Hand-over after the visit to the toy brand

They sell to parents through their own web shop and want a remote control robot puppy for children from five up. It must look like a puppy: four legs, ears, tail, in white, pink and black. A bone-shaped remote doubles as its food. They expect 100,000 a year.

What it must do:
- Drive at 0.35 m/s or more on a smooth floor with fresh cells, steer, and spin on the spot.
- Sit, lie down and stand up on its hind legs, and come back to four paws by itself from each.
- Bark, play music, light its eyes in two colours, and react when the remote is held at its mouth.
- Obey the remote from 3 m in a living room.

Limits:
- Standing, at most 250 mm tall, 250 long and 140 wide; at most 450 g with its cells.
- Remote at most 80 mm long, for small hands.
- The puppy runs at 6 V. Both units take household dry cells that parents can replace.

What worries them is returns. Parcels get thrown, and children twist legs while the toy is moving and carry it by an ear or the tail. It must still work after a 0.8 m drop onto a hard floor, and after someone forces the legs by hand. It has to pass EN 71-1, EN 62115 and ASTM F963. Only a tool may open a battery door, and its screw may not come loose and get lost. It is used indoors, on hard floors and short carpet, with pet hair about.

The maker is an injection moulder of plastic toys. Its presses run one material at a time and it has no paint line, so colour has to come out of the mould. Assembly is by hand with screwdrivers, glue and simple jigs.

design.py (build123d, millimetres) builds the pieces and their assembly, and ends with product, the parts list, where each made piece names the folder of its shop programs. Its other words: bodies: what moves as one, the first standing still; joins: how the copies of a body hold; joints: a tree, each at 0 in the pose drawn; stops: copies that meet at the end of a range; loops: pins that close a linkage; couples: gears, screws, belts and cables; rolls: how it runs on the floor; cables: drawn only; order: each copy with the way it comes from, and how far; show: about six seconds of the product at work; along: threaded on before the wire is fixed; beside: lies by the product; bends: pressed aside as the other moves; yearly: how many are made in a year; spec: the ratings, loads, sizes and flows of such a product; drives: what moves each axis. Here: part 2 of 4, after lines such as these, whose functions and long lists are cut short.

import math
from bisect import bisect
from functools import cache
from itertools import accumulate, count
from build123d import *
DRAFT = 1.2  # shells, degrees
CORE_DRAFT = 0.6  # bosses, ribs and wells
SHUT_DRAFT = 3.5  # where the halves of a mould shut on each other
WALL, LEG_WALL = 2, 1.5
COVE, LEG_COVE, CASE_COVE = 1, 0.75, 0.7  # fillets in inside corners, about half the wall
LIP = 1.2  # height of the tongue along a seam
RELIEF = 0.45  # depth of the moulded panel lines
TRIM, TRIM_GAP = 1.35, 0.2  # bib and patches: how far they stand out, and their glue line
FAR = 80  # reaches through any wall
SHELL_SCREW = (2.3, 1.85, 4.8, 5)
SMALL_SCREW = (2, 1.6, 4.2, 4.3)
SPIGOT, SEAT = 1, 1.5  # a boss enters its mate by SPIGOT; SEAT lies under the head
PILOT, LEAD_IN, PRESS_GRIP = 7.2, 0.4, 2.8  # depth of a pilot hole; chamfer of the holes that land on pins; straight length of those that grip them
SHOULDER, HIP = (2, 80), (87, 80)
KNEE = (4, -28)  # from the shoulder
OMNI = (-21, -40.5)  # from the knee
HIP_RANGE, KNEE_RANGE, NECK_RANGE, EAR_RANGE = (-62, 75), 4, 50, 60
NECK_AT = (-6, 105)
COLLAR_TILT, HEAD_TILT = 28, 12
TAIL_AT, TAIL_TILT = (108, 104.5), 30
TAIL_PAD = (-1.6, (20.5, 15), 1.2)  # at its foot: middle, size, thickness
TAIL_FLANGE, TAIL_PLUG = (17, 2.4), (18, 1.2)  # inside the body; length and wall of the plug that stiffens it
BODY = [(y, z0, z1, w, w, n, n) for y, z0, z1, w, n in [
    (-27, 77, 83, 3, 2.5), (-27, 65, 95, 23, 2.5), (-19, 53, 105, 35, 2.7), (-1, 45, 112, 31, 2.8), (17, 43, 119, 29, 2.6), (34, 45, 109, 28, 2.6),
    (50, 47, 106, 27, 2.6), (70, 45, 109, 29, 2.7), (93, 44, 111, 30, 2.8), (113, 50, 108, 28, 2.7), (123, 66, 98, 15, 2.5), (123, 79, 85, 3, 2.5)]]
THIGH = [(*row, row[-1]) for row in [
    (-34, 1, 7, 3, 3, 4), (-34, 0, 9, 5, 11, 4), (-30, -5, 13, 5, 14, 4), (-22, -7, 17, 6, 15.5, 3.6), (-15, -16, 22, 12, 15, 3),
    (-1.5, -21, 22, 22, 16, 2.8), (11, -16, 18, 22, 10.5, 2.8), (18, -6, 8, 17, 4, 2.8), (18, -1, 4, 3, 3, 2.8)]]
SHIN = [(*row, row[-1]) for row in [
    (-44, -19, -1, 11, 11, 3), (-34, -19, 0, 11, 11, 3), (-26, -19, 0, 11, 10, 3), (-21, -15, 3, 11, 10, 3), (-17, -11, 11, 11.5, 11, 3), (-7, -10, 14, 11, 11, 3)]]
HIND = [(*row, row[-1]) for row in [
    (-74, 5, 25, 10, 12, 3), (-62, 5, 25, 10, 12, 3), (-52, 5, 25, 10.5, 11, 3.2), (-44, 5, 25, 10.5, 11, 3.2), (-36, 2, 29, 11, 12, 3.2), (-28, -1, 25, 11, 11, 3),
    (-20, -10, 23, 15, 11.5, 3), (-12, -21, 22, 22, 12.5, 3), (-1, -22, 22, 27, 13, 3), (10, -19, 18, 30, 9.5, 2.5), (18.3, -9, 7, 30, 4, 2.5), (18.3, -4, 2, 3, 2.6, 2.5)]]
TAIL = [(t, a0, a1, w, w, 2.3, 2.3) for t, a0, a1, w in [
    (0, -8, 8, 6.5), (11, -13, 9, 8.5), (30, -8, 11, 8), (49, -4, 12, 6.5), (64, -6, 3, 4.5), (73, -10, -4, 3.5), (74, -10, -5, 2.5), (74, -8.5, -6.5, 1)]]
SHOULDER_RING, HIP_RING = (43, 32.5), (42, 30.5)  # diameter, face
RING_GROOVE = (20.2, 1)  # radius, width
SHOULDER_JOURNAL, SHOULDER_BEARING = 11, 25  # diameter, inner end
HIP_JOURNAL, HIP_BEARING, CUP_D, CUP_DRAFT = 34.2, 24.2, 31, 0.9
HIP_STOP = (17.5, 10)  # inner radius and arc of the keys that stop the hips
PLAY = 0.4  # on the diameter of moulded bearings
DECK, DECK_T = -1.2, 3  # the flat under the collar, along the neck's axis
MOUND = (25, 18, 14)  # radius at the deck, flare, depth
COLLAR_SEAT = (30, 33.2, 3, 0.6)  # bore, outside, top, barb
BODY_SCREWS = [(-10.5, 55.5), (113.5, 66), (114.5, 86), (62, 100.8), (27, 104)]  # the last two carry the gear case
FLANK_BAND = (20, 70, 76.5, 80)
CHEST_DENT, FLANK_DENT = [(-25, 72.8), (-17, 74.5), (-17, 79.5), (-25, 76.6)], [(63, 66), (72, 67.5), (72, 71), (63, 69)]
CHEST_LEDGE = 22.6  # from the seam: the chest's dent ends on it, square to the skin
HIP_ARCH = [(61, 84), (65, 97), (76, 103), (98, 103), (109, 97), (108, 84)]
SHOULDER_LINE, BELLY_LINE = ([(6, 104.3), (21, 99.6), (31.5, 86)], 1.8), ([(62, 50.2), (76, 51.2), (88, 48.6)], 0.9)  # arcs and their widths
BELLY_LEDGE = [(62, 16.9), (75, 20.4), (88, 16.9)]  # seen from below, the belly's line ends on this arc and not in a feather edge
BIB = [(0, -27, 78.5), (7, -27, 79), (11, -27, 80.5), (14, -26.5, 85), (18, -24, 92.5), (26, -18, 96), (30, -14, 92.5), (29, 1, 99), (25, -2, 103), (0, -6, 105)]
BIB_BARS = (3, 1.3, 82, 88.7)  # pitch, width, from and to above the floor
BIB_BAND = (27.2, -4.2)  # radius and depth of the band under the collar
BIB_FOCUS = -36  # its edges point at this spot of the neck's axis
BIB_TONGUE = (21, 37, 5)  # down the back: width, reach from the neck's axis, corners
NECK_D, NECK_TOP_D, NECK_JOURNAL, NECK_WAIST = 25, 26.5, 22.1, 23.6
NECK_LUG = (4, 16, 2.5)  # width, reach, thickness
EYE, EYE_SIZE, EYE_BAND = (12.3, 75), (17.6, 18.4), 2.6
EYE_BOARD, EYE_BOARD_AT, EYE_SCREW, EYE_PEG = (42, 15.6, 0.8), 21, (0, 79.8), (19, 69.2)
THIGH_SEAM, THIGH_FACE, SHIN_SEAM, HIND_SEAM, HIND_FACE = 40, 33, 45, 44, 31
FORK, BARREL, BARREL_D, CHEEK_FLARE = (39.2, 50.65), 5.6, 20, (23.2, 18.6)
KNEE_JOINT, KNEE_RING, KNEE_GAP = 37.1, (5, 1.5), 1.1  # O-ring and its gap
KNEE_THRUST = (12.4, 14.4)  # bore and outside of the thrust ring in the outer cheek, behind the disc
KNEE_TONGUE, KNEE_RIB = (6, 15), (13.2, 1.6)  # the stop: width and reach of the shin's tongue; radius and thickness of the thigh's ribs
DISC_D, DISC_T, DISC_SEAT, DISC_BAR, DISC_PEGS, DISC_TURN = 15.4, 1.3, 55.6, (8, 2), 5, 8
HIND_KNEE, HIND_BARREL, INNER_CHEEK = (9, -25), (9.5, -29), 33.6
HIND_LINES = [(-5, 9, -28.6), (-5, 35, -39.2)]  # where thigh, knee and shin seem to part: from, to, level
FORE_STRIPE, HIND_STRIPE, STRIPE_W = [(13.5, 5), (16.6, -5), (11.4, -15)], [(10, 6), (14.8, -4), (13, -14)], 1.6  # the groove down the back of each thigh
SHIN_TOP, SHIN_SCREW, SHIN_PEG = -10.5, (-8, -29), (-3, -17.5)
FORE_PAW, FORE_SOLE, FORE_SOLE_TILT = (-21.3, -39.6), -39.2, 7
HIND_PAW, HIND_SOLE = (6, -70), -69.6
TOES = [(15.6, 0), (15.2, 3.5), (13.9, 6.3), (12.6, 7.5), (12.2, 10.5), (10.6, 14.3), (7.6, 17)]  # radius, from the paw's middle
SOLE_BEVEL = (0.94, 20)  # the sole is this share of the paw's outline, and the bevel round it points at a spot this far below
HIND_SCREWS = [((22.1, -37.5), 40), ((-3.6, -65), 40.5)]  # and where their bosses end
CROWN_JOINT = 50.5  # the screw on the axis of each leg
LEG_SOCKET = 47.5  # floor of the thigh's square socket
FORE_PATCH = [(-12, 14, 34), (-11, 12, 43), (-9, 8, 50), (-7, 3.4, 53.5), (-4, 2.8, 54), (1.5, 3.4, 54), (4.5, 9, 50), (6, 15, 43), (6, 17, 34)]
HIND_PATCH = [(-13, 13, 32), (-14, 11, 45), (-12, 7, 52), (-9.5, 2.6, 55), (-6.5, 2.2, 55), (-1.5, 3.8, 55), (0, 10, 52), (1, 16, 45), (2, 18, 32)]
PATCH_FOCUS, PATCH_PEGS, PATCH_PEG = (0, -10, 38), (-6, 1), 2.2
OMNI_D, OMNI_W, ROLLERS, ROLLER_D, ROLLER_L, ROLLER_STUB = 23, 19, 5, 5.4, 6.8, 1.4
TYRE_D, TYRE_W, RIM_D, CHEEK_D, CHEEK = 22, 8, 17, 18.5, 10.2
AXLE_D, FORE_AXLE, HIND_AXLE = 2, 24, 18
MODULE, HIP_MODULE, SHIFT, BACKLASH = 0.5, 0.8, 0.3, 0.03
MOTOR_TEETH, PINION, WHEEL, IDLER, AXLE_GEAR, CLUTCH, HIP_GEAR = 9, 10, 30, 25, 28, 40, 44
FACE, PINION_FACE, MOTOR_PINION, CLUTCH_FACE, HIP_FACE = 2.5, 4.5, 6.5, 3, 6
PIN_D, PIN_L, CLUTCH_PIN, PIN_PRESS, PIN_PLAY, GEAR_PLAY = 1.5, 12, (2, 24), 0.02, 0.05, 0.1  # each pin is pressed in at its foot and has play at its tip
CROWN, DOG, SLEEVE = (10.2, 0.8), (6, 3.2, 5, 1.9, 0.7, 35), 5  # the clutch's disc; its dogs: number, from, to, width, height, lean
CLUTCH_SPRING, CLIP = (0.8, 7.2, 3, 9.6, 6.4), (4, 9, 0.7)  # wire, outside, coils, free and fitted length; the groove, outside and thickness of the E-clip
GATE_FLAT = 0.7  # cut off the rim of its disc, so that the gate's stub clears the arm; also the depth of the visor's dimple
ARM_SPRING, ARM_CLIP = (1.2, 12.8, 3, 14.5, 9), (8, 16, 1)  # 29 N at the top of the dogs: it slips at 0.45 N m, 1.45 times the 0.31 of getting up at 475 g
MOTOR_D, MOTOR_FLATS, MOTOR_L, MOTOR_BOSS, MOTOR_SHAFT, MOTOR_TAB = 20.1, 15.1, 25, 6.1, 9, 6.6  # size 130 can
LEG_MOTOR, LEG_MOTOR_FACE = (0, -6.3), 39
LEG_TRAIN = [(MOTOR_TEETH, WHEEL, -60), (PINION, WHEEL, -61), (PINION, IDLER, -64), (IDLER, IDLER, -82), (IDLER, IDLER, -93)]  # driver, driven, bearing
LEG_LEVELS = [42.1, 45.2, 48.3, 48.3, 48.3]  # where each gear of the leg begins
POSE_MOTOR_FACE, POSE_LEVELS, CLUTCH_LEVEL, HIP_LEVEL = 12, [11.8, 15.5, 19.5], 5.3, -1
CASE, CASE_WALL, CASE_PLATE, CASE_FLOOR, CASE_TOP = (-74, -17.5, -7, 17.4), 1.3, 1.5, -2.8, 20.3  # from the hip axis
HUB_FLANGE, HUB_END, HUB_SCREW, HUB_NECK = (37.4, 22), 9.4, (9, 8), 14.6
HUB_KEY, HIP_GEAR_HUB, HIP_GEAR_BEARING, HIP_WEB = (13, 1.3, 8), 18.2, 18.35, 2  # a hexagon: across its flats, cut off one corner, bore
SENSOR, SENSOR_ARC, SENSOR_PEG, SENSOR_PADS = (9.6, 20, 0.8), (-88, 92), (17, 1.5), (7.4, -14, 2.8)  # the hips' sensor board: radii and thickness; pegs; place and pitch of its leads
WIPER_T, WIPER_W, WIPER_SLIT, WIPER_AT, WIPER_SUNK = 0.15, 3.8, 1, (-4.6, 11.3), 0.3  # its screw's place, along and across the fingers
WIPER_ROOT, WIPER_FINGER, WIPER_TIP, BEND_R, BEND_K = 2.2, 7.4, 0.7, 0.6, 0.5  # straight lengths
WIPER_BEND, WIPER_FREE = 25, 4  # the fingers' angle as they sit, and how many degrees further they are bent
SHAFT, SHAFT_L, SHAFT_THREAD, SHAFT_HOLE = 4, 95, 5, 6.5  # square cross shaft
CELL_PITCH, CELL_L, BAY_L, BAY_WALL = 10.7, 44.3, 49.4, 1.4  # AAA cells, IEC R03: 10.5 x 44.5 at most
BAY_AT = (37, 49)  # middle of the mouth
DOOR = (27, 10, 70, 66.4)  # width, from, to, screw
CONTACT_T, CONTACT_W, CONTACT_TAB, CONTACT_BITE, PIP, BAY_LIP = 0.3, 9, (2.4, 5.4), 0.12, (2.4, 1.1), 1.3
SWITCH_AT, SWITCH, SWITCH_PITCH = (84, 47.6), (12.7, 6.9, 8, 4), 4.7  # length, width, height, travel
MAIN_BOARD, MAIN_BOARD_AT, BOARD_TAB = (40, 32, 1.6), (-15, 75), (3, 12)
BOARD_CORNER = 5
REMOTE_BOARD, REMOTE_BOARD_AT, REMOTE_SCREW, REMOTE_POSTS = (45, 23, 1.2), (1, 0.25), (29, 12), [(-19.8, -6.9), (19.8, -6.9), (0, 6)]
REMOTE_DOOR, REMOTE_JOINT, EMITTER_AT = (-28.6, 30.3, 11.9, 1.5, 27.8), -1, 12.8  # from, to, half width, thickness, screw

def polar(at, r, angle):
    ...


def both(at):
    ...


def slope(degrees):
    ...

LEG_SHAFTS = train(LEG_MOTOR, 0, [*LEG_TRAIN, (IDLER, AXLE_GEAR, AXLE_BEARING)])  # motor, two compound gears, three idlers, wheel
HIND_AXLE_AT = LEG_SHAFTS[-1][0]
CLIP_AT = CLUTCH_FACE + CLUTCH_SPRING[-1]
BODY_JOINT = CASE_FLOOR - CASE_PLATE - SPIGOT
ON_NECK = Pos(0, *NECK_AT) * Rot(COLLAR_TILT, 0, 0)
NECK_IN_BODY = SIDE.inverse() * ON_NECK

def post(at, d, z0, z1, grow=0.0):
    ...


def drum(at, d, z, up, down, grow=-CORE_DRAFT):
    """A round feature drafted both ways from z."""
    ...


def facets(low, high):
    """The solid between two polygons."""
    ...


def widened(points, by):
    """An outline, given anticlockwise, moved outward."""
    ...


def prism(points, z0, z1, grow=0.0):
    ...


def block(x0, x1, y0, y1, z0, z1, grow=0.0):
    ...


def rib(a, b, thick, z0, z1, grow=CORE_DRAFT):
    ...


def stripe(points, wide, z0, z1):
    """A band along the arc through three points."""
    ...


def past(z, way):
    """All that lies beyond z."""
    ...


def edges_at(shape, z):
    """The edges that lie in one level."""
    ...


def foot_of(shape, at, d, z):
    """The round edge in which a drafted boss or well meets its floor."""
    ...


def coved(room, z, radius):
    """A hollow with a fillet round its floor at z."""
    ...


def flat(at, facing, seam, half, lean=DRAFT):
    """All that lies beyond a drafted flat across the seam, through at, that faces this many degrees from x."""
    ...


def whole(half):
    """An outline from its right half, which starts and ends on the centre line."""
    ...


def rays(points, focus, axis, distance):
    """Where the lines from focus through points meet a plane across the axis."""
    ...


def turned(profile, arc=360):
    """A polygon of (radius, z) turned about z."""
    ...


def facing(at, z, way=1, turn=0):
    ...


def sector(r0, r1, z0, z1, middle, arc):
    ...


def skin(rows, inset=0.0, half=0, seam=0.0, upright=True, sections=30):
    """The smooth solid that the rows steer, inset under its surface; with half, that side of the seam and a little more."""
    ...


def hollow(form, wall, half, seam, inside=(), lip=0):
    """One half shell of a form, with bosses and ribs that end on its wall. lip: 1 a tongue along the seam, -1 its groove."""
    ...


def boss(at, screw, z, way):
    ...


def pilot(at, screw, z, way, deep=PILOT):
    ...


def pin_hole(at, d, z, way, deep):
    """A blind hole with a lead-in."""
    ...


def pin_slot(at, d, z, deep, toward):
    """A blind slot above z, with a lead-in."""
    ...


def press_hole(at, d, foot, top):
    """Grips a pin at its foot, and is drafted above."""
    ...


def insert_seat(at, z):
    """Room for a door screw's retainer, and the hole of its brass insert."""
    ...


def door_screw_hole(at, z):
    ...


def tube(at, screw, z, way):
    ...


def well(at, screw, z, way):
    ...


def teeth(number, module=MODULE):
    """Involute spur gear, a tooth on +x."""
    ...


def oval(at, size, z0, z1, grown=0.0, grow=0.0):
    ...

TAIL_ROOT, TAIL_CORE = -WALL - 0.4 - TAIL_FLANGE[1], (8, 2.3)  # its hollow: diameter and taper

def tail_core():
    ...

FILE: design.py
def make_tail():
    with BuildPart() as tail:
        add(skin(TAIL, sections=24) - flat((0, 0.05), -90, 0, 0))
        add(Rot(-90, 0, 0) * turned([(0, 1), (5.6, 1), (5.6, -WALL - 0.3), (TAIL_FLANGE[0] / 2, -WALL - 0.4), (TAIL_FLANGE[0] / 2, TAIL_ROOT), (0, TAIL_ROOT)]))  # root
        add(Rot(-90, 0, 0) * oval((TAIL_PAD[0], 0), TAIL_PAD[1], 0.05, TAIL_PAD[2], grow=-30))
        add(block(4, 7, -WALL - 1, 1, -1.4, 1.4))  # key
        add(tail_core(), mode=Mode.SUBTRACT)
    return tail.part


# ---- Body
ACROSS_NECK = Pos(*NECK_AT) * Rot(0, 0, COLLAR_TILT)
TAIL_SEAT = Pos(*TAIL_AT) * Rot(0, 0, -TAIL_TILT)


@cache
def body_skin(inset):
    return skin(BODY, inset, 1, upright=False, sections=36)


def trunk(inset):
    """The skin with the mound on which the collar sits."""
    radius, flare, deep = MOUND
    return body_skin(inset) + NECK_IN_BODY * post((0, 0), 2 * (radius - inset - 3 * slope(flare)), DECK + 3, DECK - deep - inset, flare)


def deck(level):
    return ACROSS_NECK * flat((0, level), 90, 0, 1)


@cache
def body_form(inset, half):
    rings = [post(at, d - 2 * inset, face - inset, 12, 3) for at, (d, face) in ((SHOULDER, SHOULDER_RING), (HIP, HIP_RING))]
    return trunk(inset).fuse(*rings).cut(deck(DECK - inset * DECK_T / WALL), TAIL_SEAT * flat((0, -inset), 90, 0, 1))


def hip_stop(middle):
    """A key in the notch of the hub's flange."""
    radius, arc = HIP_STOP
    corners = [polar(HIP, r, middle + way * k * arc / 2) for r, way in ((HIP_RING[0] / 2 - 1, 1), (radius, -1)) for k in (-1, 0, 1)]
    return prism(corners, HUB_FLANGE[1], HIP_BEARING + 0.3, 1)


def neck_stop():
    """A rib under the deck; the neck's lug meets its bevel."""
    wide, _, thick = NECK_LUG
    swept = NECK_IN_BODY * Rot(0, 0, -NECK_RANGE) * block(-30, wide / 2 + 0.02, 0, 30, -15, 0)
    return ACROSS_NECK * block(5.6, 9.2, DECK - DECK_T - 0.5 - thick, DECK - 1, 12.2, FAR, CORE_DRAFT) - swept


def body_ribs():
    """What both shells carry inside"""
    board, middle, tab = *MAIN_BOARD_AT, BOARD_TAB[1] / 2
    ribs = [post(SHOULDER, SHOULDER_JOURNAL + 4, SHOULDER_BEARING, FAR, CORE_DRAFT), post(HIP, HIP_RING[0] - 1.6, HIP_BEARING, FAR, CORE_DRAFT),
            neck_stop(), *(hip_stop(middle + sum(HIP_RANGE) / 2) for middle in (90, 270)),
            block(board - 1.5, board + MAIN_BOARD[2] + 1.5, middle - tab - 1.5, middle + tab + 1.5, MAIN_BOARD[0] / 2 + 0.2, FAR, CORE_DRAFT)]
    for y0, y1 in ((DOOR[1] - 3, DOOR[1] - 0.4), (DOOR[2] + 0.4, DOOR[2] + 3)):  # the battery box's flanges slide in between these
        ribs += [block(y0, y1, BAY_AT[1] + BAY_WALL + 0.25, BAY_AT[1] + BAY_WALL + 1.5, 0, FAR, CORE_DRAFT), block(y0, y1, 40, BAY_AT[1] - 0.15, 4.5, FAR, CORE_DRAFT)]
    return ribs + [block(SWITCH_AT[0] + way * 5.6, SWITCH_AT[0] + way * 8.1, 40, SWITCH_AT[1] + SWITCH[2] + 1.6, LIP + 0.3, FAR, CORE_DRAFT) for way in (1, -1)]


def body_openings():
    """Seats that lie in the seam: neck, tail, battery door and switch"""
    bore, _, top, _ = COLLAR_SEAT
    counterbore = NECK_IN_BODY * post((0, 0), bore, DECK - 1, top + 1) & ACROSS_NECK * flat((0, DECK - 0.3), 90, 0, -1)
    return [NECK_IN_BODY * post((0, 0), NECK_JOURNAL + 0.3, DECK - DECK_T - 1, DECK + 1), counterbore,
            TAIL_SEAT * Rot(-90, 0, 0) * post((0, 0), 11.3, -WALL - 1, 1), TAIL_SEAT * block(4, 7.1, -WALL - 1, 1, -2, 1.5),
            block(DOOR[1] - 0.15, DOOR[2] + 0.15, 35, BAY_AT[1] + 3, DOOR[0] / 2 + 0.2, -2, CORE_DRAFT),
            block(SWITCH_AT[0] - SWITCH[3] - 0.3, SWITCH_AT[0] + SWITCH[3] + 0.3, 35, SWITCH_AT[1] + 1, -2, 1.9)]


def belly_line():
    (points, wide), ledge = BELLY_LINE, Edge.make_three_point_arc(*((y, 40, x) for y, x in BELLY_LEDGE))
    band = stripe([(y, z - wide / 2) for y, z in points], 2 * wide, 8, 40)
    return band - Solid.make_cylinder(ledge.radius, 20, Plane(ledge.arc_center, z_dir=(0, 1, 0))) - body_skin(RELIEF)


def panel_lines():
    y0, y1, z0, z1 = FLANK_BAND
    dents = [block(y0, y1, z0, z1, 15, 40), prism(CHEST_DENT, CHEST_LEDGE, 40), prism(FLANK_DENT, 15, 40), prism(HIP_ARCH[::-1], 10, 40)]
    rings = [post(at, d + 1.5, 0, 50, 0) for at, (d, _) in ((SHOULDER, SHOULDER_RING), (HIP, HIP_RING))]
    radius, wide = RING_GROOVE
    arcs = [Pos(*at, face) * Rot(0, 0, start) * turned([(r, -0.6), (r + wide, -0.6), (r + wide, 1), (r, 1)], span)
            for at, (d, face), r in ((SHOULDER, SHOULDER_RING, radius - 0.4), (HIP, HIP_RING, radius - 1)) for start, span in ((40, 70), (155, 85))]
    return [dent.cut(*rings) - body_skin(RELIEF) for dent in dents] + arcs + [stripe(*SHOULDER_LINE, 12, 40) - trunk(RELIEF), belly_line()]


def body_shell(half, pillars, holes):
    """Either shell, drawn on the left side."""
    bore, outside, top, barb = COLLAR_SEAT
    board, middle, tab = *MAIN_BOARD_AT, BOARD_TAB[1] / 2
    with BuildPart() as shell:
        add(hollow(body_form, WALL, 1, 0, body_ribs() + pillars, lip=half))
        seat = post((0, 0), outside, DECK - 0.8, top) + Rot(0, 0, -20) * turned([(bore / 2, 1.55), (outside / 2 + barb, 1.6), (outside / 2 - 0.1, top - 0.1), (bore / 2, top - 0.1)], 40)
        add(NECK_IN_BODY * (seat + block(-1.5, 1.5, bore / 2, 17.3, DECK - 0.8, 1.5)) & past(0, 1))  # the collar snaps onto this
        add(body_openings(), mode=Mode.SUBTRACT)
        add(panel_lines(), mode=Mode.SUBTRACT)
        add([post(at, d + PLAY - 0.4, face - LEAD_IN - 0.2, face + 0.1, 45)  # lead-ins, which clear the fillets of the legs' journals
             for at, d, face in ((SHOULDER, SHOULDER_JOURNAL, SHOULDER_RING[1]), (HIP, HIP_JOURNAL, HIP_RING[1]))], mode=Mode.SUBTRACT)
        add([drum(SHOULDER, SHOULDER_JOURNAL + PLAY, SHOULDER_RING[1] - 0.7, 40, SHOULDER_BEARING - 1, CORE_DRAFT),
             drum(HIP, HIP_JOURNAL + PLAY, HIP_RING[1] - 0.7, 40, HIP_BEARING - 1, CORE_DRAFT),
             block(board - 0.1, board + MAIN_BOARD[2] + 0.1, middle - tab - 0.1, middle + tab + 0.1, MAIN_BOARD[0] / 2, MAIN_BOARD[0] / 2 + BOARD_TAB[0] + 0.1),
             block(SWITCH_AT[0] - SWITCH[0] / 2 - 0.1, SWITCH_AT[0] + SWITCH[0] / 2 + 0.1, SWITCH_AT[1] - 0.05, SWITCH_AT[1] + SWITCH[2] + 0.1, SWITCH[1] / 2 + 0.1, -0.1,
                   CORE_DRAFT), *holes], mode=Mode.SUBTRACT)
    return shell.part


def make_left_shell():
    shoulders = [post(at, SHELL_SCREW[2] + 1.2, CASE_FLOOR, FAR, CORE_DRAFT) for at in BODY_SCREWS[-2:]]  # the gear case bears on these
    web = rib(BODY_SCREWS[0], polar(BODY_SCREWS[0], 6, 238), 3.6, LIP + 0.3, FAR)  # ties the foremost boss to the chest
    return body_shell(1, [*(boss(at, SHELL_SCREW, BODY_JOINT, 1) for at in BODY_SCREWS), *shoulders, web], [pilot(at, SHELL_SCREW, BODY_JOINT, 1) for at in BODY_SCREWS])


def make_right_shell():
    wells = [hole for at in BODY_SCREWS for hole in well(at, SHELL_SCREW, -BODY_JOINT, 1)]
    return mirror(body_shell(-1, [tube(at, SHELL_SCREW, -BODY_JOINT, 1) for at in BODY_SCREWS], wells), Plane.XY)


def bib_skin(inset):
    """The left half of the chest, in the neck's axes."""
    return NECK_IN_BODY.inverse() * (trunk(inset) - past(0, -1))


def bib_armhole():
    return NECK_IN_BODY.inverse() * post(SHOULDER, SHOULDER_RING[0] + 2.5, 0, 50)


def make_bib():
    focus, (pitch, wide, low, high) = (0, 0, BIB_FOCUS), BIB_BARS
    on_neck = lambda points: [(ON_NECK.inverse() * Pos(*p)).position for p in points]
    outline = on_neck([(-1, *BIB[0][1:]), *BIB[1:-1], (-1, *BIB[-1][1:])])
    flare = math.degrees(math.atan2(BIB_BAND[0], BIB_BAND[1] - BIB_FOCUS))
    cover = facets(*(rays(outline, focus, (0, 0, 1), far) for far in (6, 45))) + post((0, 0), 2 * 8 * slope(flare), BIB_FOCUS + 8, 6, flare)
    foot, top = on_neck([(0, BIB[0][1] - TRIM, z) for z in (low, high)])
    with BuildPart() as tongue:
        with BuildSketch(Plane.XY.offset(1)):
            RectangleRounded(*BIB_TONGUE, align=(Align.CENTER, Align.MIN))
        extrude(amount=-22)
    with BuildPart() as bib:
        add(bib_skin(-TRIM) & (cover + tongue.part))
        add([bib_skin(-TRIM_GAP) - NECK_IN_BODY.inverse() * deck(DECK + 0.04), past(0, 1)], mode=Mode.SUBTRACT)
        add([post((0, 0), COLLAR_SEAT[1] + 2, -3, 1), bib_armhole()], mode=Mode.SUBTRACT)
        add([block(x - wide / 2, x + wide / 2, foot.Y, -20, -25, top.Z) for x in (0, pitch)], mode=Mode.SUBTRACT)
        mirror(about=Plane.YZ)
    return bib.part


# ---- Cells: x across the bay, y along the cells, z from its mouth inward
BAY_W = 2 * CELL_PITCH + 0.3
ROW, LOW = CELL_PITCH / 2, 5.4  # of the cells in a bay
CONTACT_L = CELL_PITCH + CONTACT_W + 1
TERMINAL_SEAT = LOW + CELL_PITCH - CONTACT_W / 2


def groove(x, way, wide, seat, mouth):
    """At one end of a bay, a contact slides in from mouth as far as seat"""
    end = BAY_L / 2
    return [block(x - wide / 2 + CONTACT_BITE, x + wide / 2 - CONTACT_BITE, way * (end - CONTACT_T - 0.1), way * end, seat, mouth, CORE_DRAFT),
            block(x - wide / 2 + 0.9, x + wide / 2 - 0.9, way * (end - BAY_LIP - 0.1), way * (end - 0.1), seat, mouth, CORE_DRAFT)]


def cell_room(layers):
    return block(-BAY_W / 2, BAY_W / 2, BAY_LIP - BAY_L / 2, BAY_L / 2 - BAY_LIP, layers * CELL_PITCH + 0.2, -0.1, CORE_DRAFT)


def remote_bay():
    """The terminals' tabs pass through its floor"""
    seat, end = LOW + CONTACT_W / 2, BAY_L / 2
    rooms = [cell_room(1), *groove(0, 1, CONTACT_L, seat, -0.1)]
    for x in (-ROW, ROW):
        rooms += [*groove(x, -1, CONTACT_W, seat, -0.1), block(x - 1.4, x + 1.4, -end, BAY_LIP + 0.2 - end, seat - 0.2, seat + 4)]
    return rooms


def terminal_slot(x, reach):
    """Between the lips that hold a terminal; its sides lean as those of the mould's wedge do"""
    near, high = CONTACT_W / 2 - 1.2, CELL_PITCH + 3
    sides = [(x + way * (near + rise * slope(SHUT_DRAFT)), TERMINAL_SEAT + rise) for way, rise in ((-1, 0), (1, 0), (1, high), (-1, high))]
    return Rot(90, 0, 0) * prism(sides, BAY_L / 2 - BAY_LIP - reach, BAY_L / 2 - 0.1)


def dog_bay():
    """The terminals go in through its floor, and a rib parts them from the bridge below"""
    floor, end, room = 2 * CELL_PITCH + 0.2, BAY_L / 2, cell_room(2)
    rooms = [room.fillet(CASE_COVE, [edge for edge in room.edges() if edge.center().Z > 0 and abs(edge.center().X) > ROW]), *groove(0, -1, CONTACT_L, LOW + CONTACT_W / 2, -0.1)]
    for x in (-ROW, ROW):
        rooms += [*groove(x, 1, CONTACT_W, LOW + ROW + CONTACT_L / 2, -0.1), groove(x, -1, CONTACT_W, TERMINAL_SEAT, floor + 3)[0], terminal_slot(x, 0.15),
                  block(x - 4.1, x + 4.1, BAY_LIP - end, 4.2 - end, floor - 0.1, floor + 3)]
    return rooms


def make_battery_box():
    half, end, deep, screw = BAY_W / 2 + BAY_WALL, BAY_L / 2 + BAY_WALL, 2 * CELL_PITCH + 0.2 + BAY_WALL, (0, DOOR[3] - BAY_AT[0])
    with BuildPart() as box:
        add(block(-half, half, -end, end, deep, 0, CORE_DRAFT))
        fillet(box.edges().filter_by(Axis.Y).group_by(Axis.Z)[-1], CASE_COVE + BAY_WALL)
        add(block(-half, half, DOOR[1] - 2.8 - BAY_AT[0], DOOR[2] + 2.8 - BAY_AT[0], 0,
                  BAY_WALL) & prism(whole([(0, -40), (8, -40), (8, -end), (half, 1 - end), (half, DOOR[2] - BAY_AT[0] - 0.2), (8, DOOR[2] - BAY_AT[0] - 0.2), (8, 40),
                                           (0, 40)]), -1, 2))
        add([post(screw, 6.6, 8.2, 0, CORE_DRAFT), block(-2, 2, end - 0.5, screw[1], 8.2, 0, CORE_DRAFT)])
        add(dog_bay() + insert_seat(screw, 0), mode=Mode.SUBTRACT)
    return box.part


def make_battery_door():
    wide, y0, y1, screw = DOOR[0], *(y - BAY_AT[0] for y in DOOR[1:])
    with BuildPart() as door:
        with BuildSketch(Plane.XZ.offset(-y0)):
            with BuildLine():
                Polyline((wide / 2 - 0.1, -1.3), (wide / 2, 0), (-wide / 2, 0), (0.1 - wide / 2, -1.3))
                ThreePointArc((0.1 - wide / 2, -1.3), (0, -3.3), (wide / 2 - 0.1, -1.3))
            make_face()
        extrude(amount=y0 - y1)
        add(block(-20, 20, y0, y1, 0, -5, -8), mode=Mode.INTERSECT)
        add(block(-4, 4, y0 - 2, y0 + 1, 0, -1.3))  # hook
        add(block(-4, 4, 19, 21, -4.6, -2.5, 8))  # finger ridge
        add([block(-7, 7, y, y + 14.5, -1.2, 0.1, 10) for y in (-23.5, -7.2, 9)], mode=Mode.SUBTRACT)  # cored out between ribs
        add(door_screw_hole((0, screw), -REMOTE_DOOR[3]), mode=Mode.SUBTRACT)
    return door.part


def contact_outline(bridge):
    """Corners and their radii; a terminal has a solder tab."""
    end, side, tab = (CONTACT_L if bridge else CONTACT_W) / 2, CONTACT_W / 2, CONTACT_TAB[0] / 2
    half = [(-end, side, 0.5), (end, side, 0.5)] + [(end, tab, 0), (end + CONTACT_TAB[1], tab, 0.5)] * (not bridge)
    return [(x, -y, r) for x, y, r in half] + half[::-1]

def contact(pips):
    """A stiff plate with a pip for each cell: it meets the cell's nub, or centres the spring"""
    top, high, outline = PIP[0] / 2, PIP[1], contact_outline(len(pips) > 1)
    pip = turned([(0, 0), (top + high, 0), (top, high), (0, high)])
    with BuildPart() as plate:
        with BuildSketch() as blank:
            Polygon(*((x, y) for x, y, _ in outline), align=None)
            for x, y, r in outline:
                if r:
                    fillet(blank.vertices().sort_by_distance((x, y, 0))[0], r)
        extrude(amount=CONTACT_T)
        add([Pos(x, 0, CONTACT_T) * pip for x in pips])
        add([Pos(x, 0, 0) * pip for x in pips], mode=Mode.SUBTRACT)
    return plate.part


def make_contact_bridge():
    return contact((-ROW, ROW))


def make_contact_terminal():
    return contact((0,))


# ---- Boards
def main_board_outline():
    (wide, high, _), (out, tab), cut = MAIN_BOARD, BOARD_TAB, BOARD_CORNER
    quarter = [(wide / 2 - cut, high / 2), (wide / 2, high / 2 - cut), (wide / 2, tab / 2 + 1), (wide / 2 + 0.15, tab / 2), (wide / 2 + out, tab / 2)]
    right = [*((x, -y) for x, y in quarter), *quarter[::-1]]
    return right + [(-x, y) for x, y in right[::-1]]


def eye_board_outline():
    wide, high = EYE_BOARD[0] / 2, EYE_BOARD[1] / 2
    return [(-wide, -high), (wide, -high), (wide, high - 6), (wide - 5, high), (5 - wide, high), (-wide, high - 6)]


def remote_board_outline():
    wide, high = REMOTE_BOARD[0] / 2, REMOTE_BOARD[1] / 2
    return [(x * wide, REMOTE_BOARD_AT[0] + y * high) for x, y in ((-1, -1), (1, -1), (1, 1), (-1, 1))]


def sensor_board_outline():
    angles = range(SENSOR_ARC[0], SENSOR_ARC[1] + 1, 6)
    return [polar((0, 0), SENSOR[1], a) for a in angles] + [polar((0, 0), SENSOR[0], a) for a in angles[::-1]]


SENSOR_BOARD_HOLES = [(*polar((0, 0), SENSOR_PEG[0], angle), SENSOR_PEG[1] + 0.1) for angle in (SENSOR_ARC[0] + 7, SENSOR_ARC[1] - 7)]
EYE_BOARD_HOLES = [(x, y - EYE[1], d) for (x, y), d in ((EYE_SCREW, 2.2), *((at, 2) for at in both(EYE_PEG)))]
REMOTE_BOARD_HOLES = [(*at, 2) for at in REMOTE_POSTS]


def bare_board(outline, thick, holes=()):
    with BuildPart() as board:
        with BuildSketch():
            Polygon(*outline, align=None)
            for x, y, d in holes:
                with Locations((x, y)):
                    Circle(d / 2, mode=Mode.SUBTRACT)
        extrude(amount=thick)
    return board.part


def make_main_board():
    return bare_board(main_board_outline(), MAIN_BOARD[2])


def make_eye_board():
    return bare_board(eye_board_outline(), EYE_BOARD[2], EYE_BOARD_HOLES)


def make_sensor_board():
    return bare_board(sensor_board_outline(), SENSOR[2], SENSOR_BOARD_HOLES)


def make_remote_board():
    return bare_board(remote_board_outline(), REMOTE_BOARD[2], REMOTE_BOARD_HOLES)


# ---- Legs: each is drawn for the left side, about its own axis; half is 1 for the outer shell, -1 for the inner
def sided(shape, seam, half):
    """A feature drawn upward from z = 0, set on that side of the seam."""
    return Pos(0, 0, seam) * (shape if half > 0 else shape.mirror(Plane.XY))


def toes(at, inset, sole, tilt=0):
    last = len(TOES) - 1
    points = [Vector(r - inset * (1.05 if k < last else 0.8), 0, z - inset * (0.4 if k < last else 1) * bool(k)) for k, (r, z) in enumerate(TOES)]
    corners = [points[-1], (0, 0, points[-1].Z), (0, 0, -2), points[0] + Vector(0.05, 0, -2), points[0]]
    edges = [Edge.make_spline(points[:4], [(-0.03, 0, 1), (-1, 0, 0.8)]), Edge.make_spline(points[3:], [(-0.04, 0, 1), (-1, 0, 0.75)]),
             *(Edge.make_line(a, b) for a, b in zip(corners, corners[1:]))]
    share, deep = SOLE_BEVEL
    bevel = Solid.make_loft([Pos(0, deep * (k - 1)) * Wire(edges).scale(k * share, about=(0, 0, 0)) for k in (0.75, 2)], ruled=True)
    paw = Pos(*at) * Rot(0, 0, -90) * Solid.revolve(Face(Wire(edges)), 360, Axis.Z)
    return paw & Pos(at[0], sole + inset) * Rot(0, 0, -tilt) * (bevel + bevel.mirror(Plane.YZ))


def cheek(at, reach, inset):
    """The round boss of a knee."""
    big, small = (d / 2 - inset for d in CHEEK_FLARE)
    return Pos(*at) * turned([(0, -2), (big + 0.05, -2), (big - 0.25, reach - 4 - inset / 3), (small + 0.3 * inset, reach - inset), (0, reach - inset)])


def disc_bar(at):
    with BuildPart() as bar:
        with BuildSketch(Plane.XY.offset(DISC_SEAT - 0.3)):
            with Locations(at):
                SlotOverall(*DISC_BAR, rotation=DISC_TURN)
        extrude(amount=DISC_T + 0.3)
    return bar.part


def disc_holes(at):
    return [post(polar(at, DISC_PEGS, DISC_TURN + angle), 2, DISC_SEAT - 2.6, DISC_SEAT + 1) for angle in (90, 270)]


def patch_pegs(seam, d):
    return [Pos(x, 0, seam) * Rot(-90, 0, 0) * post((0, 0), d, 14.5, 25, CORE_DRAFT) for x in PATCH_PEGS]


@cache
def thigh_form(inset, half):
    reach = DISC_SEAT - THIGH_SEAM if half > 0 else THIGH_SEAM - INNER_CHEEK
    cove = LEG_COVE * (inset == LEG_WALL and half < 0)
    bulb = coved(skin(THIGH, inset, half, THIGH_SEAM) - past(THIGH_FACE + inset, -1), THIGH_FACE + inset, cove)
    return bulb + sided(coved(cheek(KNEE, reach, inset), reach - inset, cove), THIGH_SEAM, half)


def fork(half):
    """The gap between the cheeks, in which the shin's barrel turns."""
    floor, mouth = FORK[half > 0], THIGH_SEAM - half * 3
    return [block(-20, 30, -50, KNEE[1] + 0.8, mouth, floor, -SHUT_DRAFT), post(KNEE, BARREL_D + 0.6, floor, mouth, CORE_DRAFT)]


def knee_stops():
    """Two ribs from the thigh's walls; the shin's tongue swings between their ends"""
    (radius, thick), side = KNEE_RIB, KNEE_TONGUE[0] / 2 + 0.02
    return [Pos(*KNEE) * Rot(0, 0, -way * KNEE_RANGE / 2) * block(way * side, way * 30, radius - thick / 2, radius + thick / 2, SHIN_SEAM, FAR, CORE_DRAFT) for way in (1, -1)]


def knee_thrust():
    """The O-ring presses the shin's barrel onto this ring, which bears it all round the pin"""
    (bore, outside), face = KNEE_THRUST, SHIN_SEAM + BARREL
    return post(KNEE, outside, face, DISC_SEAT - 1, CORE_DRAFT) - post(KNEE, bore, face, DISC_SEAT, -CORE_DRAFT)


@cache
def make_left_thigh_outer():
    with BuildPart() as thigh:
        add(hollow(thigh_form, LEG_WALL, 1, THIGH_SEAM, [tube((0, 0), SMALL_SCREW, LEG_SOCKET + SEAT + SPIGOT, 1), *knee_stops()]))
        add(stripe(FORE_STRIPE, STRIPE_W, THIGH_SEAM + 2, FAR) - thigh_form(RELIEF, 1), mode=Mode.SUBTRACT)
        add(fork(1) + patch_pegs(THIGH_SEAM, PATCH_PEG + 0.1), mode=Mode.SUBTRACT)
        add([post(KNEE, SMALL_SCREW[2], KNEE_JOINT, DISC_SEAT - 1, CORE_DRAFT), knee_thrust(), disc_bar(KNEE)])
        add([pilot(KNEE, SMALL_SCREW, KNEE_JOINT, 1), *disc_holes(KNEE), *well((0, 0), SMALL_SCREW, CROWN_JOINT - 0.5, 1)[1:]], mode=Mode.SUBTRACT)
    return thigh.part


def shaft_socket(z0, z1):
    return block(-SHAFT / 2 - 0.03, SHAFT / 2 + 0.03, -SHAFT / 2 - 0.03, SHAFT / 2 + 0.03, z0, z1, CORE_DRAFT)


@cache
def make_left_thigh_inner():
    ring_seat = SHIN_SEAM - BARREL - KNEE_GAP
    with BuildPart() as thigh:
        add(hollow(thigh_form, LEG_WALL, -1, THIGH_SEAM, [post((0, 0), 8.4, LEG_SOCKET + SEAT, 0, CORE_DRAFT), post(KNEE, 8.4, ring_seat, 0, CORE_DRAFT)]))
        add(post((0, 0), SHOULDER_JOURNAL, THIGH_FACE + 0.5, SHOULDER_BEARING, -CORE_DRAFT))
        feet = [((0, 0), SHOULDER_JOURNAL, THIGH_FACE), ((0, 0), 8.4, THIGH_FACE + LEG_WALL), (KNEE, 8.4, INNER_CHEEK + LEG_WALL)]
        fillet([edge for foot in feet for edge in foot_of(thigh.part, *foot)], LEG_COVE)
        add(fork(-1) + patch_pegs(THIGH_SEAM, PATCH_PEG + 0.1), mode=Mode.SUBTRACT)
        add([shaft_socket(LEG_SOCKET, 20), post((0, 0), SMALL_SCREW[0] + 0.3, LEG_SOCKET - 1, FAR), *well(KNEE, SMALL_SCREW, KNEE_JOINT, -1)], mode=Mode.SUBTRACT)
        add(post(KNEE, SMALL_SCREW[2] + 0.25, KNEE_JOINT, THIGH_SEAM), mode=Mode.SUBTRACT)
    return thigh.part


@cache
def shin_form(inset, half):
    side, cove = BARREL - inset, LEG_COVE * (inset == LEG_WALL)
    scoop = post((0, 0), CHEEK_FLARE[0] + 1 + 2 * inset, side, 30, DRAFT)
    stop = Rot(0, 0, KNEE_RANGE / 2) * block(inset - KNEE_TONGUE[0] / 2, KNEE_TONGUE[0] / 2 - inset, 5, KNEE_TONGUE[1] - inset, -2, side, -CORE_DRAFT)
    barrel, neck, stop = (coved(part, side, cove) for part in (post((0, 0), BARREL_D - 2 * inset, -2, side, -DRAFT),
                                                               block(inset - 6, 6 - inset, SHIN_TOP - 4 - cove, -5, -2, side, -DRAFT), stop))
    leg = (skin(SHIN, inset, half, SHIN_SEAM, sections=18) + sided(toes(FORE_PAW, inset, FORE_SOLE, FORE_SOLE_TILT), SHIN_SEAM, half)).cut(
        flat((0, SHIN_TOP - inset), 90, SHIN_SEAM, half), flat((FORE_PAW[0], FORE_SOLE + inset), -90 - FORE_SOLE_TILT, SHIN_SEAM, half), sided(scoop, SHIN_SEAM, half))
    if cove:  # under the knee and in the heel
        ends = [edge for face in leg.faces().filter_by(GeomType.PLANE) if abs(face.normal_at().Y) > 0.9 for edge in face.edges().filter_by(GeomType.BSPLINE)]
        leg = leg.fillet(cove, [edge for edge in ends if half * ((edge @ 0.5).Z - SHIN_SEAM) > 0 and (edge @ 0.5).X > FORE_PAW[0] + CHEEK])
    return leg + sided(barrel + neck + stop, SHIN_SEAM, half)


def omni_slot(half):
    rim, side = OMNI_D / 2 + 0.4, OMNI_W / 2 + 0.3
    return sided(Pos(*OMNI) * turned([(0, -3), (rim + 6 * slope(SHUT_DRAFT), -3), (rim, 3), (rim - 0.8, 6.3), (rim - 3, side), (0, side)]), SHIN_SEAM, half)


def shin_shell(half, pillars, holes):
    inner, end = SHIN_SEAM + half * (OMNI_W / 2 + 0.3), SHIN_SEAM + half * (FORE_AXLE / 2 + 0.1)
    with BuildPart() as shell:
        add(hollow(shin_form, LEG_WALL, half, SHIN_SEAM, [post((0, 0), 7.2, SHIN_SEAM, SHIN_SEAM + half * FAR, CORE_DRAFT), *pillars]))
        fillet(foot_of(shell.part, (0, 0), 7.2, SHIN_SEAM + half * (BARREL - LEG_WALL)), LEG_COVE)
        add(omni_slot(half), mode=Mode.SUBTRACT)
        add(post(OMNI, 4.6, inner, end + half, -DRAFT) + block(OMNI[0] - 2.3, OMNI[0] + 2.3, OMNI[1], FORE_SOLE + 1, inner, end + half, -DRAFT))  # lug for the axle
        add([pin_hole(OMNI, AXLE_D + PIN_PLAY, inner, half, abs(end - inner)), post((0, 0), SMALL_SCREW[2] + 0.5, SHIN_SEAM + half * (BARREL + 1), SHIN_SEAM - half, CORE_DRAFT), *holes],
            mode=Mode.SUBTRACT)
    return shell.part


@cache
def make_left_shin_outer():
    pillars = [boss(SHIN_SCREW, SMALL_SCREW, SHIN_SEAM - 4, 1), post(SHIN_PEG, 2.2, SHIN_SEAM - 2.5, FAR, CORE_DRAFT)]
    return shin_shell(1, pillars, [pilot(SHIN_SCREW, SMALL_SCREW, SHIN_SEAM - 4, 1)])


@cache
def make_left_shin_inner():
    pillars = [tube(SHIN_SCREW, SMALL_SCREW, SHIN_SEAM - 4, -1), boss(SHIN_PEG, SMALL_SCREW, SHIN_SEAM, -1)]
    return shin_shell(-1, pillars, [*well(SHIN_SCREW, SMALL_SCREW, SHIN_SEAM - 4, -1), post(SHIN_PEG, 2.35, SHIN_SEAM + 1, SHIN_SEAM - 2.9)])


@cache
def hind_form(inset, half):
    reach = DISC_SEAT - HIND_SEAM if half > 0 else HIND_SEAM - INNER_CHEEK + 1
    barrel = post(HIND_BARREL, BARREL_D + 2 - 2 * inset, -2, BARREL - inset, -DRAFT)
    bulges = [sided(part, HIND_SEAM, half) for part in (toes(HIND_PAW, inset, HIND_SOLE), cheek(HIND_KNEE, reach, inset), barrel)]
    leg = coved(skin(HIND, inset, half, HIND_SEAM) - past(HIND_FACE + inset, -1), HIND_FACE + inset, LEG_COVE * (inset == LEG_WALL and half < 0)).fuse(*bulges)
    cover = post(HIND_AXLE_AT, CHEEK_D - 1.6 * inset, -2, CHEEK - inset, -DRAFT)  # over the wheel's gear
    return leg - flat((0, HIND_SOLE + inset), -90, HIND_SEAM, half) + sided(cover, HIND_SEAM, half)


def hind_lines():
    return [block(x0, x1, level - 0.5, level + 0.5, HIND_SEAM - 1, HIND_SEAM + 14).cut(hind_form(RELIEF, 1), post(HIND_KNEE, CHEEK_FLARE[0] + 0.6, 0, FAR)) for x0, x1,
            level in HIND_LINES]


def tyre_slot(half):
    return post(HIND_AXLE_AT, TYRE_D + 1, HIND_SEAM + half * (TYRE_W / 2 + 0.5), HIND_SEAM - half * 3, CORE_DRAFT)


LEG_PINS = [(at, level, FACE + PINION_FACE * (k < 2), (LEG_MOTOR_FACE + 0.8, 42.5, 41.9, 41.9, 41.9)[k]) for k,
            ((at, _), level) in enumerate(zip(LEG_SHAFTS[1:], LEG_LEVELS))]  # place, level, length of hub, pin's foot
PIN_BOSS, AXLE_BOSS = 3.5, 4.6
WHEEL_ENDS = (HIND_SEAM - TYRE_W / 2 - 0.2, LEG_LEVELS[-1] + FACE)


@cache
def make_left_hind_outer():
    pillars = [tube((0, 0), SMALL_SCREW, CROWN_JOINT, 1), *(boss(at, SMALL_SCREW, z, 1) for at, z in HIND_SCREWS),
               post(HIND_AXLE_AT, AXLE_BOSS, WHEEL_ENDS[1] + 0.2, FAR, CORE_DRAFT),
               *(post(at, PIN_BOSS, level + long + 0.2, FAR, CORE_DRAFT) for at, level, long, _ in LEG_PINS)]
    with BuildPart() as leg:
        add(hollow(hind_form, LEG_WALL, 1, HIND_SEAM, pillars))
        add([*hind_lines(), stripe(HIND_STRIPE, STRIPE_W, HIND_SEAM + 2, FAR) - hind_form(RELIEF, 1)], mode=Mode.SUBTRACT)
        add([tyre_slot(1), post(HIND_KNEE, DISC_D + 0.3, DISC_SEAT, FAR), *patch_pegs(HIND_SEAM, PATCH_PEG + 0.1)], mode=Mode.SUBTRACT)
        add(disc_bar(HIND_KNEE))
        add([*well((0, 0), SMALL_SCREW, CROWN_JOINT, 1), *(pilot(at, SMALL_SCREW, z, 1) for at, z in HIND_SCREWS), *disc_holes(HIND_KNEE),
             pin_hole(HIND_AXLE_AT, AXLE_D + PIN_PLAY, WHEEL_ENDS[1] + 0.2, 1, HIND_SEAM + HIND_AXLE / 2 - WHEEL_ENDS[1] - 0.1),
             *(pin_slot(at, PIN_D + PIN_PLAY, level + long + 0.2, foot + PIN_L - level - long - 0.1, HIND_AXLE_AT) for at, level, long, foot in LEG_PINS)], mode=Mode.SUBTRACT)
    return leg.part


def motor_cup(extra=0.0):
    """The hollow of the hip's journal, in which the motor lies"""
    return post((0, 0), CUP_D + 2 * extra, LEG_MOTOR_FACE + extra, 15, CUP_DRAFT)


@cache
def make_left_hind_inner():
    plate, end = LEG_MOTOR_FACE + LEG_WALL, HUB_FLANGE[1] + 2
    seats = [LEG_LEVELS[k] for k in (0, 1, 1, 3, 4)]  # the first idler overhangs the gear before it
    pillars = [post((0, 1.2), HIP_JOURNAL + 2.4, plate, 0, CORE_DRAFT), boss((0, 0), SMALL_SCREW, CROWN_JOINT, -1), *(tube(at, SMALL_SCREW, z, -1) for at, z in HIND_SCREWS),
               post(HIND_AXLE_AT, AXLE_BOSS, WHEEL_ENDS[0] - 0.3, 0, CORE_DRAFT), *(post(at, PIN_BOSS, level - 0.15, 0, CORE_DRAFT) for (at, *_), level in zip(LEG_PINS, seats))]
    pillars.append(rib(*(polar(LEG_PINS[2][0], 3.4, LEG_TRAIN[2][2] + turn) for turn in (-62, 62)), 1.3, LEG_LEVELS[2] - 0.15, 0))  # and lies on this rib
    with BuildPart() as leg:
        add(hollow(hind_form, LEG_WALL, -1, HIND_SEAM, pillars))
        add(post((0, 0), HIP_JOURNAL, HIND_FACE + 0.5, end, -CUP_DRAFT))
        fillet(foot_of(leg.part, (0, 0), HIP_JOURNAL, HIND_FACE), LEG_COVE)
        add([coved(motor_cup(), LEG_MOTOR_FACE, LEG_COVE), tyre_slot(-1), *patch_pegs(HIND_SEAM, PATCH_PEG + 0.1)], mode=Mode.SUBTRACT)
        for at in both(HUB_SCREW):  # bosses for the hub, with ribs that bear on the motor's flat
            add([post(at, SMALL_SCREW[2], end - 0.8, plate - 0.5, CORE_DRAFT), rib(at, (0.55 * at[0], LEG_MOTOR[1] + MOTOR_FLATS / 2 + 0.3), 1.3, end + 4, plate - 0.5)])
        add([post(LEG_MOTOR, MOTOR_BOSS + 0.1, LEG_MOTOR_FACE - 1, plate + 0.1), pilot((0, 0), SMALL_SCREW, CROWN_JOINT, -1),
             *(pilot(at, SMALL_SCREW, end - 0.8, 1) for at in both(HUB_SCREW)),
             *(hole for at, z in HIND_SCREWS for hole in well(at, SMALL_SCREW, z, -1)), press_hole(HIND_AXLE_AT, AXLE_D, HIND_SEAM - HIND_AXLE / 2, HIND_SEAM),
             *(press_hole(at, PIN_D, foot, level + 1) for at, level, _, foot in LEG_PINS)], mode=Mode.SUBTRACT)
    return leg.part


def patch_cone(outline):
    return facets(*(rays(outline, PATCH_FOCUS, (0, 0.8, 0.6), far) for far in (8, 40)))


def patch(rows, seam, outline):
    """A trim cap over the crown of a leg; its pegs are caught in the seam."""
    with BuildPart() as cap:
        add(skin(rows, -TRIM, 0, seam) & patch_cone(outline))
        add(skin(rows, -TRIM_GAP, 0, seam).cut(*patch_pegs(seam, PATCH_PEG)), mode=Mode.SUBTRACT)
    return cap.part


@cache
def make_left_shoulder_patch():
    return patch(THIGH, THIGH_SEAM, FORE_PATCH)


@cache
def make_left_hip_patch():
    return patch(HIND, HIND_SEAM, HIND_PATCH)


def make_right_thigh_outer():
    return mirror(make_left_thigh_outer(), Plane.XY)


def make_right_thigh_inner():
    return mirror(make_left_thigh_inner(), Plane.XY)


def make_right_shin_outer():
    return mirror(make_left_shin_outer(), Plane.XY)


def make_right_shin_inner():
    return mirror(make_left_shin_inner(), Plane.XY)


def make_right_hind_outer():
    return mirror(make_left_hind_outer(), Plane.XY)


def make_right_hind_inner():
    return mirror(make_left_hind_inner(), Plane.XY)


def make_right_shoulder_patch():
    return mirror(make_left_shoulder_patch(), Plane.XY)


def make_right_hip_patch():
    return mirror(make_left_hip_patch(), Plane.XY)


def make_knee_disc():
    with BuildPart() as disc:
        Cylinder(DISC_D / 2, DISC_T, align=(Align.CENTER, Align.CENTER, Align.MIN))
        chamfer(disc.edges().sort_by(Axis.Z)[-1], 0.4)
        with BuildSketch():
            SlotOverall(DISC_BAR[0] + 0.2, DISC_BAR[1] + 0.2)
        extrude(amount=DISC_T, mode=Mode.SUBTRACT)
        with Locations((0, DISC_PEGS), (0, -DISC_PEGS)):
            Cylinder(0.96, 2.4, align=(Align.CENTER, Align.CENTER, Align.MAX))
        chamfer(disc.edges().group_by(Axis.Z)[0], 0.3)
    return disc.part


# ---- Wheels
ROLLER_ORBIT = (OMNI_D - ROLLER_D) / 2
ROLLER_ANGLES = [180 + 360 * k / ROLLERS for k in range(ROLLERS)]


def on_rim(angle):
    """A roller's place; z runs along its axis."""
    return Rot(0, 0, angle) * Pos(ROLLER_ORBIT, 0, 0) * Rot(90, 0, 0)


def roller_windows():
    return [Rot(0, 0, angle) * block(ROLLER_ORBIT - ROLLER_D / 2 - 0.3, OMNI_D, -ROLLER_L / 2 - 0.2, ROLLER_L / 2 + 0.2, -1, ROLLER_D / 2 + 0.3) for angle in ROLLER_ANGLES]


def make_omni_half():
    """Two of these, face to face, hold the rollers."""
    rim, side, hub = OMNI_D / 2 - 0.5, OMNI_W / 2, 4.6
    with BuildPart() as half:
        with BuildSketch(Plane.XZ):
            with BuildLine():
                Polyline((rim, 0), (rim - 0.1, 3.4), (rim - 0.45, 3.6))
                ThreePointArc((rim - 0.45, 3.6), (rim - 1.7, side - 2.2), (5.5, side))
                Polyline((5.5, side), (0, side), (0, 0), (rim, 0))
            make_face()
        revolve(axis=Axis.Z)
        pocket = turned([(hub, -1), (rim - 1.4, -1), (rim - 1.8, 4), (rim - 3, side - 2.8), (hub + 0.15, side - 1.5)])
        add(pocket.cut(*(rib((0, 0), polar((0, 0), OMNI_D, angle + 180 / ROLLERS), 3, -1, side) for angle in ROLLER_ANGLES)), mode=Mode.SUBTRACT)
        add(roller_windows() + [on_rim(angle) * post((0, 0), ROLLER_STUB + 0.25, -ROLLER_L / 2 - 1.3, ROLLER_L / 2 + 1.3) for angle in ROLLER_ANGLES], mode=Mode.SUBTRACT)
        add([post(polar((0, 0), 2.9, angle), 1.4, 0, -2) for angle in (72, 216)])  # pegs and their holes
        add([post(polar((0, 0), 2.9, -angle), 1.5, 0, 2.4) for angle in (72, 216)] + [post((0, 0), AXLE_D + 0.2, side, -1, CORE_DRAFT)], mode=Mode.SUBTRACT)
    return half.part


def make_roller():
    end, stub = ROLLER_L / 2, ROLLER_STUB / 2
    with BuildPart() as roller:
        with BuildSketch(Plane.XZ):
            with BuildLine():
                ThreePointArc((waist := ROLLER_D / 2 - 0.45, -end), (ROLLER_D / 2, 0), (waist, end))
                Polyline((waist, end), (stub, end), (stub, end + 1.1), (0, end + 1.1), (0, -end - 1.1), (stub, -end - 1.1), (stub, -end), (waist, -end))
            make_face()
        revolve(axis=Axis.Z)
    return roller.part


def make_rear_wheel():
    """Hub and gear in one"""
    gear, rim = LEG_LEVELS[-1] - HIND_SEAM + 0.2, RIM_D / 2
    with BuildPart() as wheel:
        with BuildSketch(Plane.XZ):
            Polygon((0, -TYRE_W / 2), (2.3, -TYRE_W / 2), (2.4, 2.5), (rim - 1.6, 2.5), (rim - 1.5, -TYRE_W / 2), (rim - 0.05, -TYRE_W / 2), (rim, -0.8), (rim + 0.4, -0.4),
                    (rim + 0.4, 0.4),
                    (rim, 0.8), (rim - 0.05, TYRE_W / 2), (5, TYRE_W / 2), (5, gear), (0, gear), align=None)
        revolve(axis=Axis.Z)
        extrude(Pos(0, 0, TYRE_W / 2) * teeth(AXLE_GEAR), gear + FACE - TYRE_W / 2, dir=(0, 0, 1))
        add(post((0, 0), AXLE_D + GEAR_PLAY, gear + FACE, -TYRE_W, CORE_DRAFT), mode=Mode.SUBTRACT)
    return wheel.part


def make_tyre():
    bore, tread, side = RIM_D / 2 - 0.22, TYRE_D / 2, TYRE_W / 2
    with BuildPart() as tyre:
        with BuildSketch(Plane.XZ):
            Polygon((bore - 0.05, -side), (tread - 0.6, -side), (tread - 0.06, 0.6 - side), (tread, 0), (tread - 0.06, side - 0.6), (tread - 0.6, side), (bore - 0.05, side),
                    (bore, 0.9), (bore + 0.45, 0.45), (bore + 0.45, -0.45), (bore, -0.9), align=None)
        revolve(axis=Axis.Z)
    return tyre.part


# ---- Gears
def make_pinion():
    with BuildPart() as pinion:
        extrude(teeth(MOTOR_TEETH), MOTOR_PINION, dir=(0, 0, 1))
        Hole(0.97)  # pressed on the motor's knurled 2 mm shaft, flush with its end; it passes through the seat of the motor's nose
    return pinion.part


def make_compound_gear():
    with BuildPart() as gear:
        extrude(teeth(WHEEL), FACE, dir=(0, 0, 1))
        extrude(teeth(PINION), FACE + PINION_FACE, dir=(0, 0, 1))
        Hole((PIN_D + GEAR_PLAY) / 2)
    return gear.part


def make_idler():
    with BuildPart() as idler:
        extrude(teeth(IDLER), FACE, dir=(0, 0, 1))
        Hole((PIN_D + GEAR_PLAY) / 2)
    return idler.part


def dogs(dog, z, gap):
    number, near, far, wide, high, lean = dog
    return [Rot(0, 0, 360 * k / number) * block(near - 4 * gap, far + 4 * gap, -wide / 2 - gap, wide / 2 + gap, z, z + high + 2 * gap, -lean) for k in range(number)]


def make_clutch_wheel():
    """A spring holds it on the pinion's dogs; it rides over them when a child forces the legs."""
    with BuildPart() as wheel:
        extrude(teeth(CLUTCH), CLUTCH_FACE, dir=(0, 0, 1))
        Hole((SLEEVE + GEAR_PLAY) / 2)
        add([post((0, 0), CROWN[0] + 0.6, 0, CROWN[1]), *dogs(DOG, CROWN[1], 0.04)], mode=Mode.SUBTRACT)
    return wheel.part


def make_clutch_pinion():
    (groove, _, thick), bore = CLIP, CLUTCH_PIN[0] + GEAR_PLAY
    with BuildPart() as pinion:
        extrude(teeth(PINION, HIP_MODULE), CLUTCH_LEVEL - HIP_LEVEL + 0.3, dir=(0, 0, -1))
        add([post((0, 0), CROWN[0], 0, CROWN[1]), *dogs(DOG, CROWN[1], 0), post((0, 0), SLEEVE, CROWN[1], CLIP_AT + thick + 1.3, -0.5)])
        add(block(-SLEEVE, SLEEVE, CROWN[0] / 2 - GATE_FLAT / 2, FAR, 0, CLUTCH_FACE), mode=Mode.SUBTRACT)  # a flat keeps the gate clear of the wheel
        add(post((0, 0), SLEEVE + 1, CLIP_AT - 0.05, CLIP_AT + thick) - post((0, 0), groove, 0, FAR), mode=Mode.SUBTRACT)
        add([post((0, 0), bore, -4.5, 2), post((0, 0), bore, -4.5, -10, CORE_DRAFT), post((0, 0), bore, 2, 15, CORE_DRAFT)], mode=Mode.SUBTRACT)
    return pinion.part


def coil(wire, outside, *lengths):
    with BuildPart() as spring:
        Cylinder(outside / 2, lengths[-1], align=(Align.CENTER, Align.CENTER, Align.MIN))
        Hole(outside / 2 - wire)
    return spring.part


def make_clutch_spring():
    return coil(*CLUTCH_SPRING)


def make_shoulder_spring():
    return coil(*ARM_SPRING)


def hub_key(extra):
    """A hexagon with its top corner cut off, so that it enters one way only."""
    reach, cut = HUB_KEY[0] / math.sqrt(3), HUB_KEY[1]
    return widened([*(polar((0, 0), reach, angle) for angle in range(150, 391, 60)), *both((cut * math.sqrt(3), reach - cut))], extra)


def bent(strip, z0, z1):
    """A strip bent out of the xy plane. strip: straight lengths with the angles of the bends between them."""
    on, parts = Rot(90, 0, 0), []
    for long, angle in zip(strip[::2], [*strip[1::2], 0]):
        parts.append(on * block(0, long, 0, WIPER_T, -z0, -z1))
        on *= Pos(long, 0)
        if angle:
            pivot = Pos(0, WIPER_T + BEND_R if angle > 0 else -BEND_R)
            parts.append(on * pivot * sector(BEND_R, BEND_R + WIPER_T, -z1, -z0, angle / 2 - math.copysign(90, angle), abs(angle)))
            on *= pivot * Rot(0, 0, angle) * pivot.inverse()
    return parts


def make_wiper():
    """Two fingers join the sensor's ring to one of its fields; their tips are turned up, to slide both ways."""
    side, strip = WIPER_W / 2, [WIPER_ROOT, WIPER_BEND, WIPER_FINGER, -2 * WIPER_BEND, WIPER_TIP]
    with BuildPart() as wiper:
        add([post((0, 0), WIPER_W, 0, WIPER_T), block(0, WIPER_ROOT - 0.3, -side, side, 0, WIPER_T), *bent(strip, WIPER_SLIT / 2, side), *bent(strip, -side, -WIPER_SLIT / 2)])
        Hole(SMALL_SCREW[0] / 2 + 0.05)
    return wiper.part


HIP_MIDDLE = HIP_LEVEL + HIP_FACE / 2
WIPER_REACH = WIPER_AT[0] + WIPER_ROOT + (WIPER_FINGER * math.cos(math.radians(WIPER_BEND)) + (2 * BEND_R + WIPER_T) * math.sin(math.radians(WIPER_BEND)))
WIPER_TURN = math.degrees(math.atan2(WIPER_AT[1] + (WIPER_W + WIPER_SLIT) / 4, WIPER_REACH))  # brings the outer finger's tip onto +x
WIPER_SEAT = Rot(0, 0, WIPER_TURN) * facing((WIPER_AT[0], -WIPER_AT[1]), HIP_MIDDLE - HIP_WEB / 2 + WIPER_SUNK, -1)

def make_hip_gear():
    """Ties both hind legs together, and carries the wiper. Its hub runs in the gear case."""
    end, top, rim = HUB_END - 0.4, HIP_LEVEL + HIP_FACE, HIP_MODULE * (HIP_GEAR / 2 - 1.25) - 1.9
    screw = tuple(WIPER_SEAT.position)[:2]
    with BuildPart() as gear:
        extrude(Pos(0, 0, HIP_LEVEL) * teeth(HIP_GEAR, HIP_MODULE), HIP_FACE, dir=(0, 0, 1))
        add([post((0, 0), 2 * rim, HIP_MIDDLE + way * HIP_WEB / 2, HIP_MIDDLE + way * HIP_FACE, DRAFT) for way in (1, -1)], mode=Mode.SUBTRACT)
        add(drum((0, 0), HIP_GEAR_HUB, HIP_MIDDLE, end, -end))
        fillet([edge for way in (1, -1) for edge in edges_at(gear.part, HIP_MIDDLE + way * HIP_WEB / 2)], COVE)
        add(rib((0, 0), polar((0, 0), rim + 0.6, math.degrees(math.atan2(screw[1], screw[0]))), 4, top - 0.1, HIP_MIDDLE))
        add([WIPER_SEAT * (post((0, 0), WIPER_W + 0.1, 0, 1) + block(0, 4, -WIPER_W / 2 - 0.05, WIPER_W / 2 + 0.05, 0, 1)),
             post(screw, SMALL_SCREW[1], HIP_LEVEL, top)], mode=Mode.SUBTRACT)
        for way in (1, -1):
            add([prism(hub_key(0.02), 0, way * HUB_END, CORE_DRAFT), prism(hub_key(0.09), way * (end - 0.6), way * HUB_END, 35)], mode=Mode.SUBTRACT)
    return gear.part


def hub_cup(extra, z0, z1, grow):
    motor = post(LEG_MOTOR, MOTOR_D + 2 * extra, z0, z1, grow) & block(-20, 20, LEG_MOTOR[1] - MOTOR_FLATS / 2 - extra, 20, z0, z1, grow)
    return motor + post((0, 0), HUB_NECK + 2 * extra, z0, z1, grow)


def hub_wire_way():
    """The motor's plug passes here."""
    return block(-3.4, 3.4, -17, -10.6, HUB_END + 8, HUB_END - 1, SHUT_DRAFT)
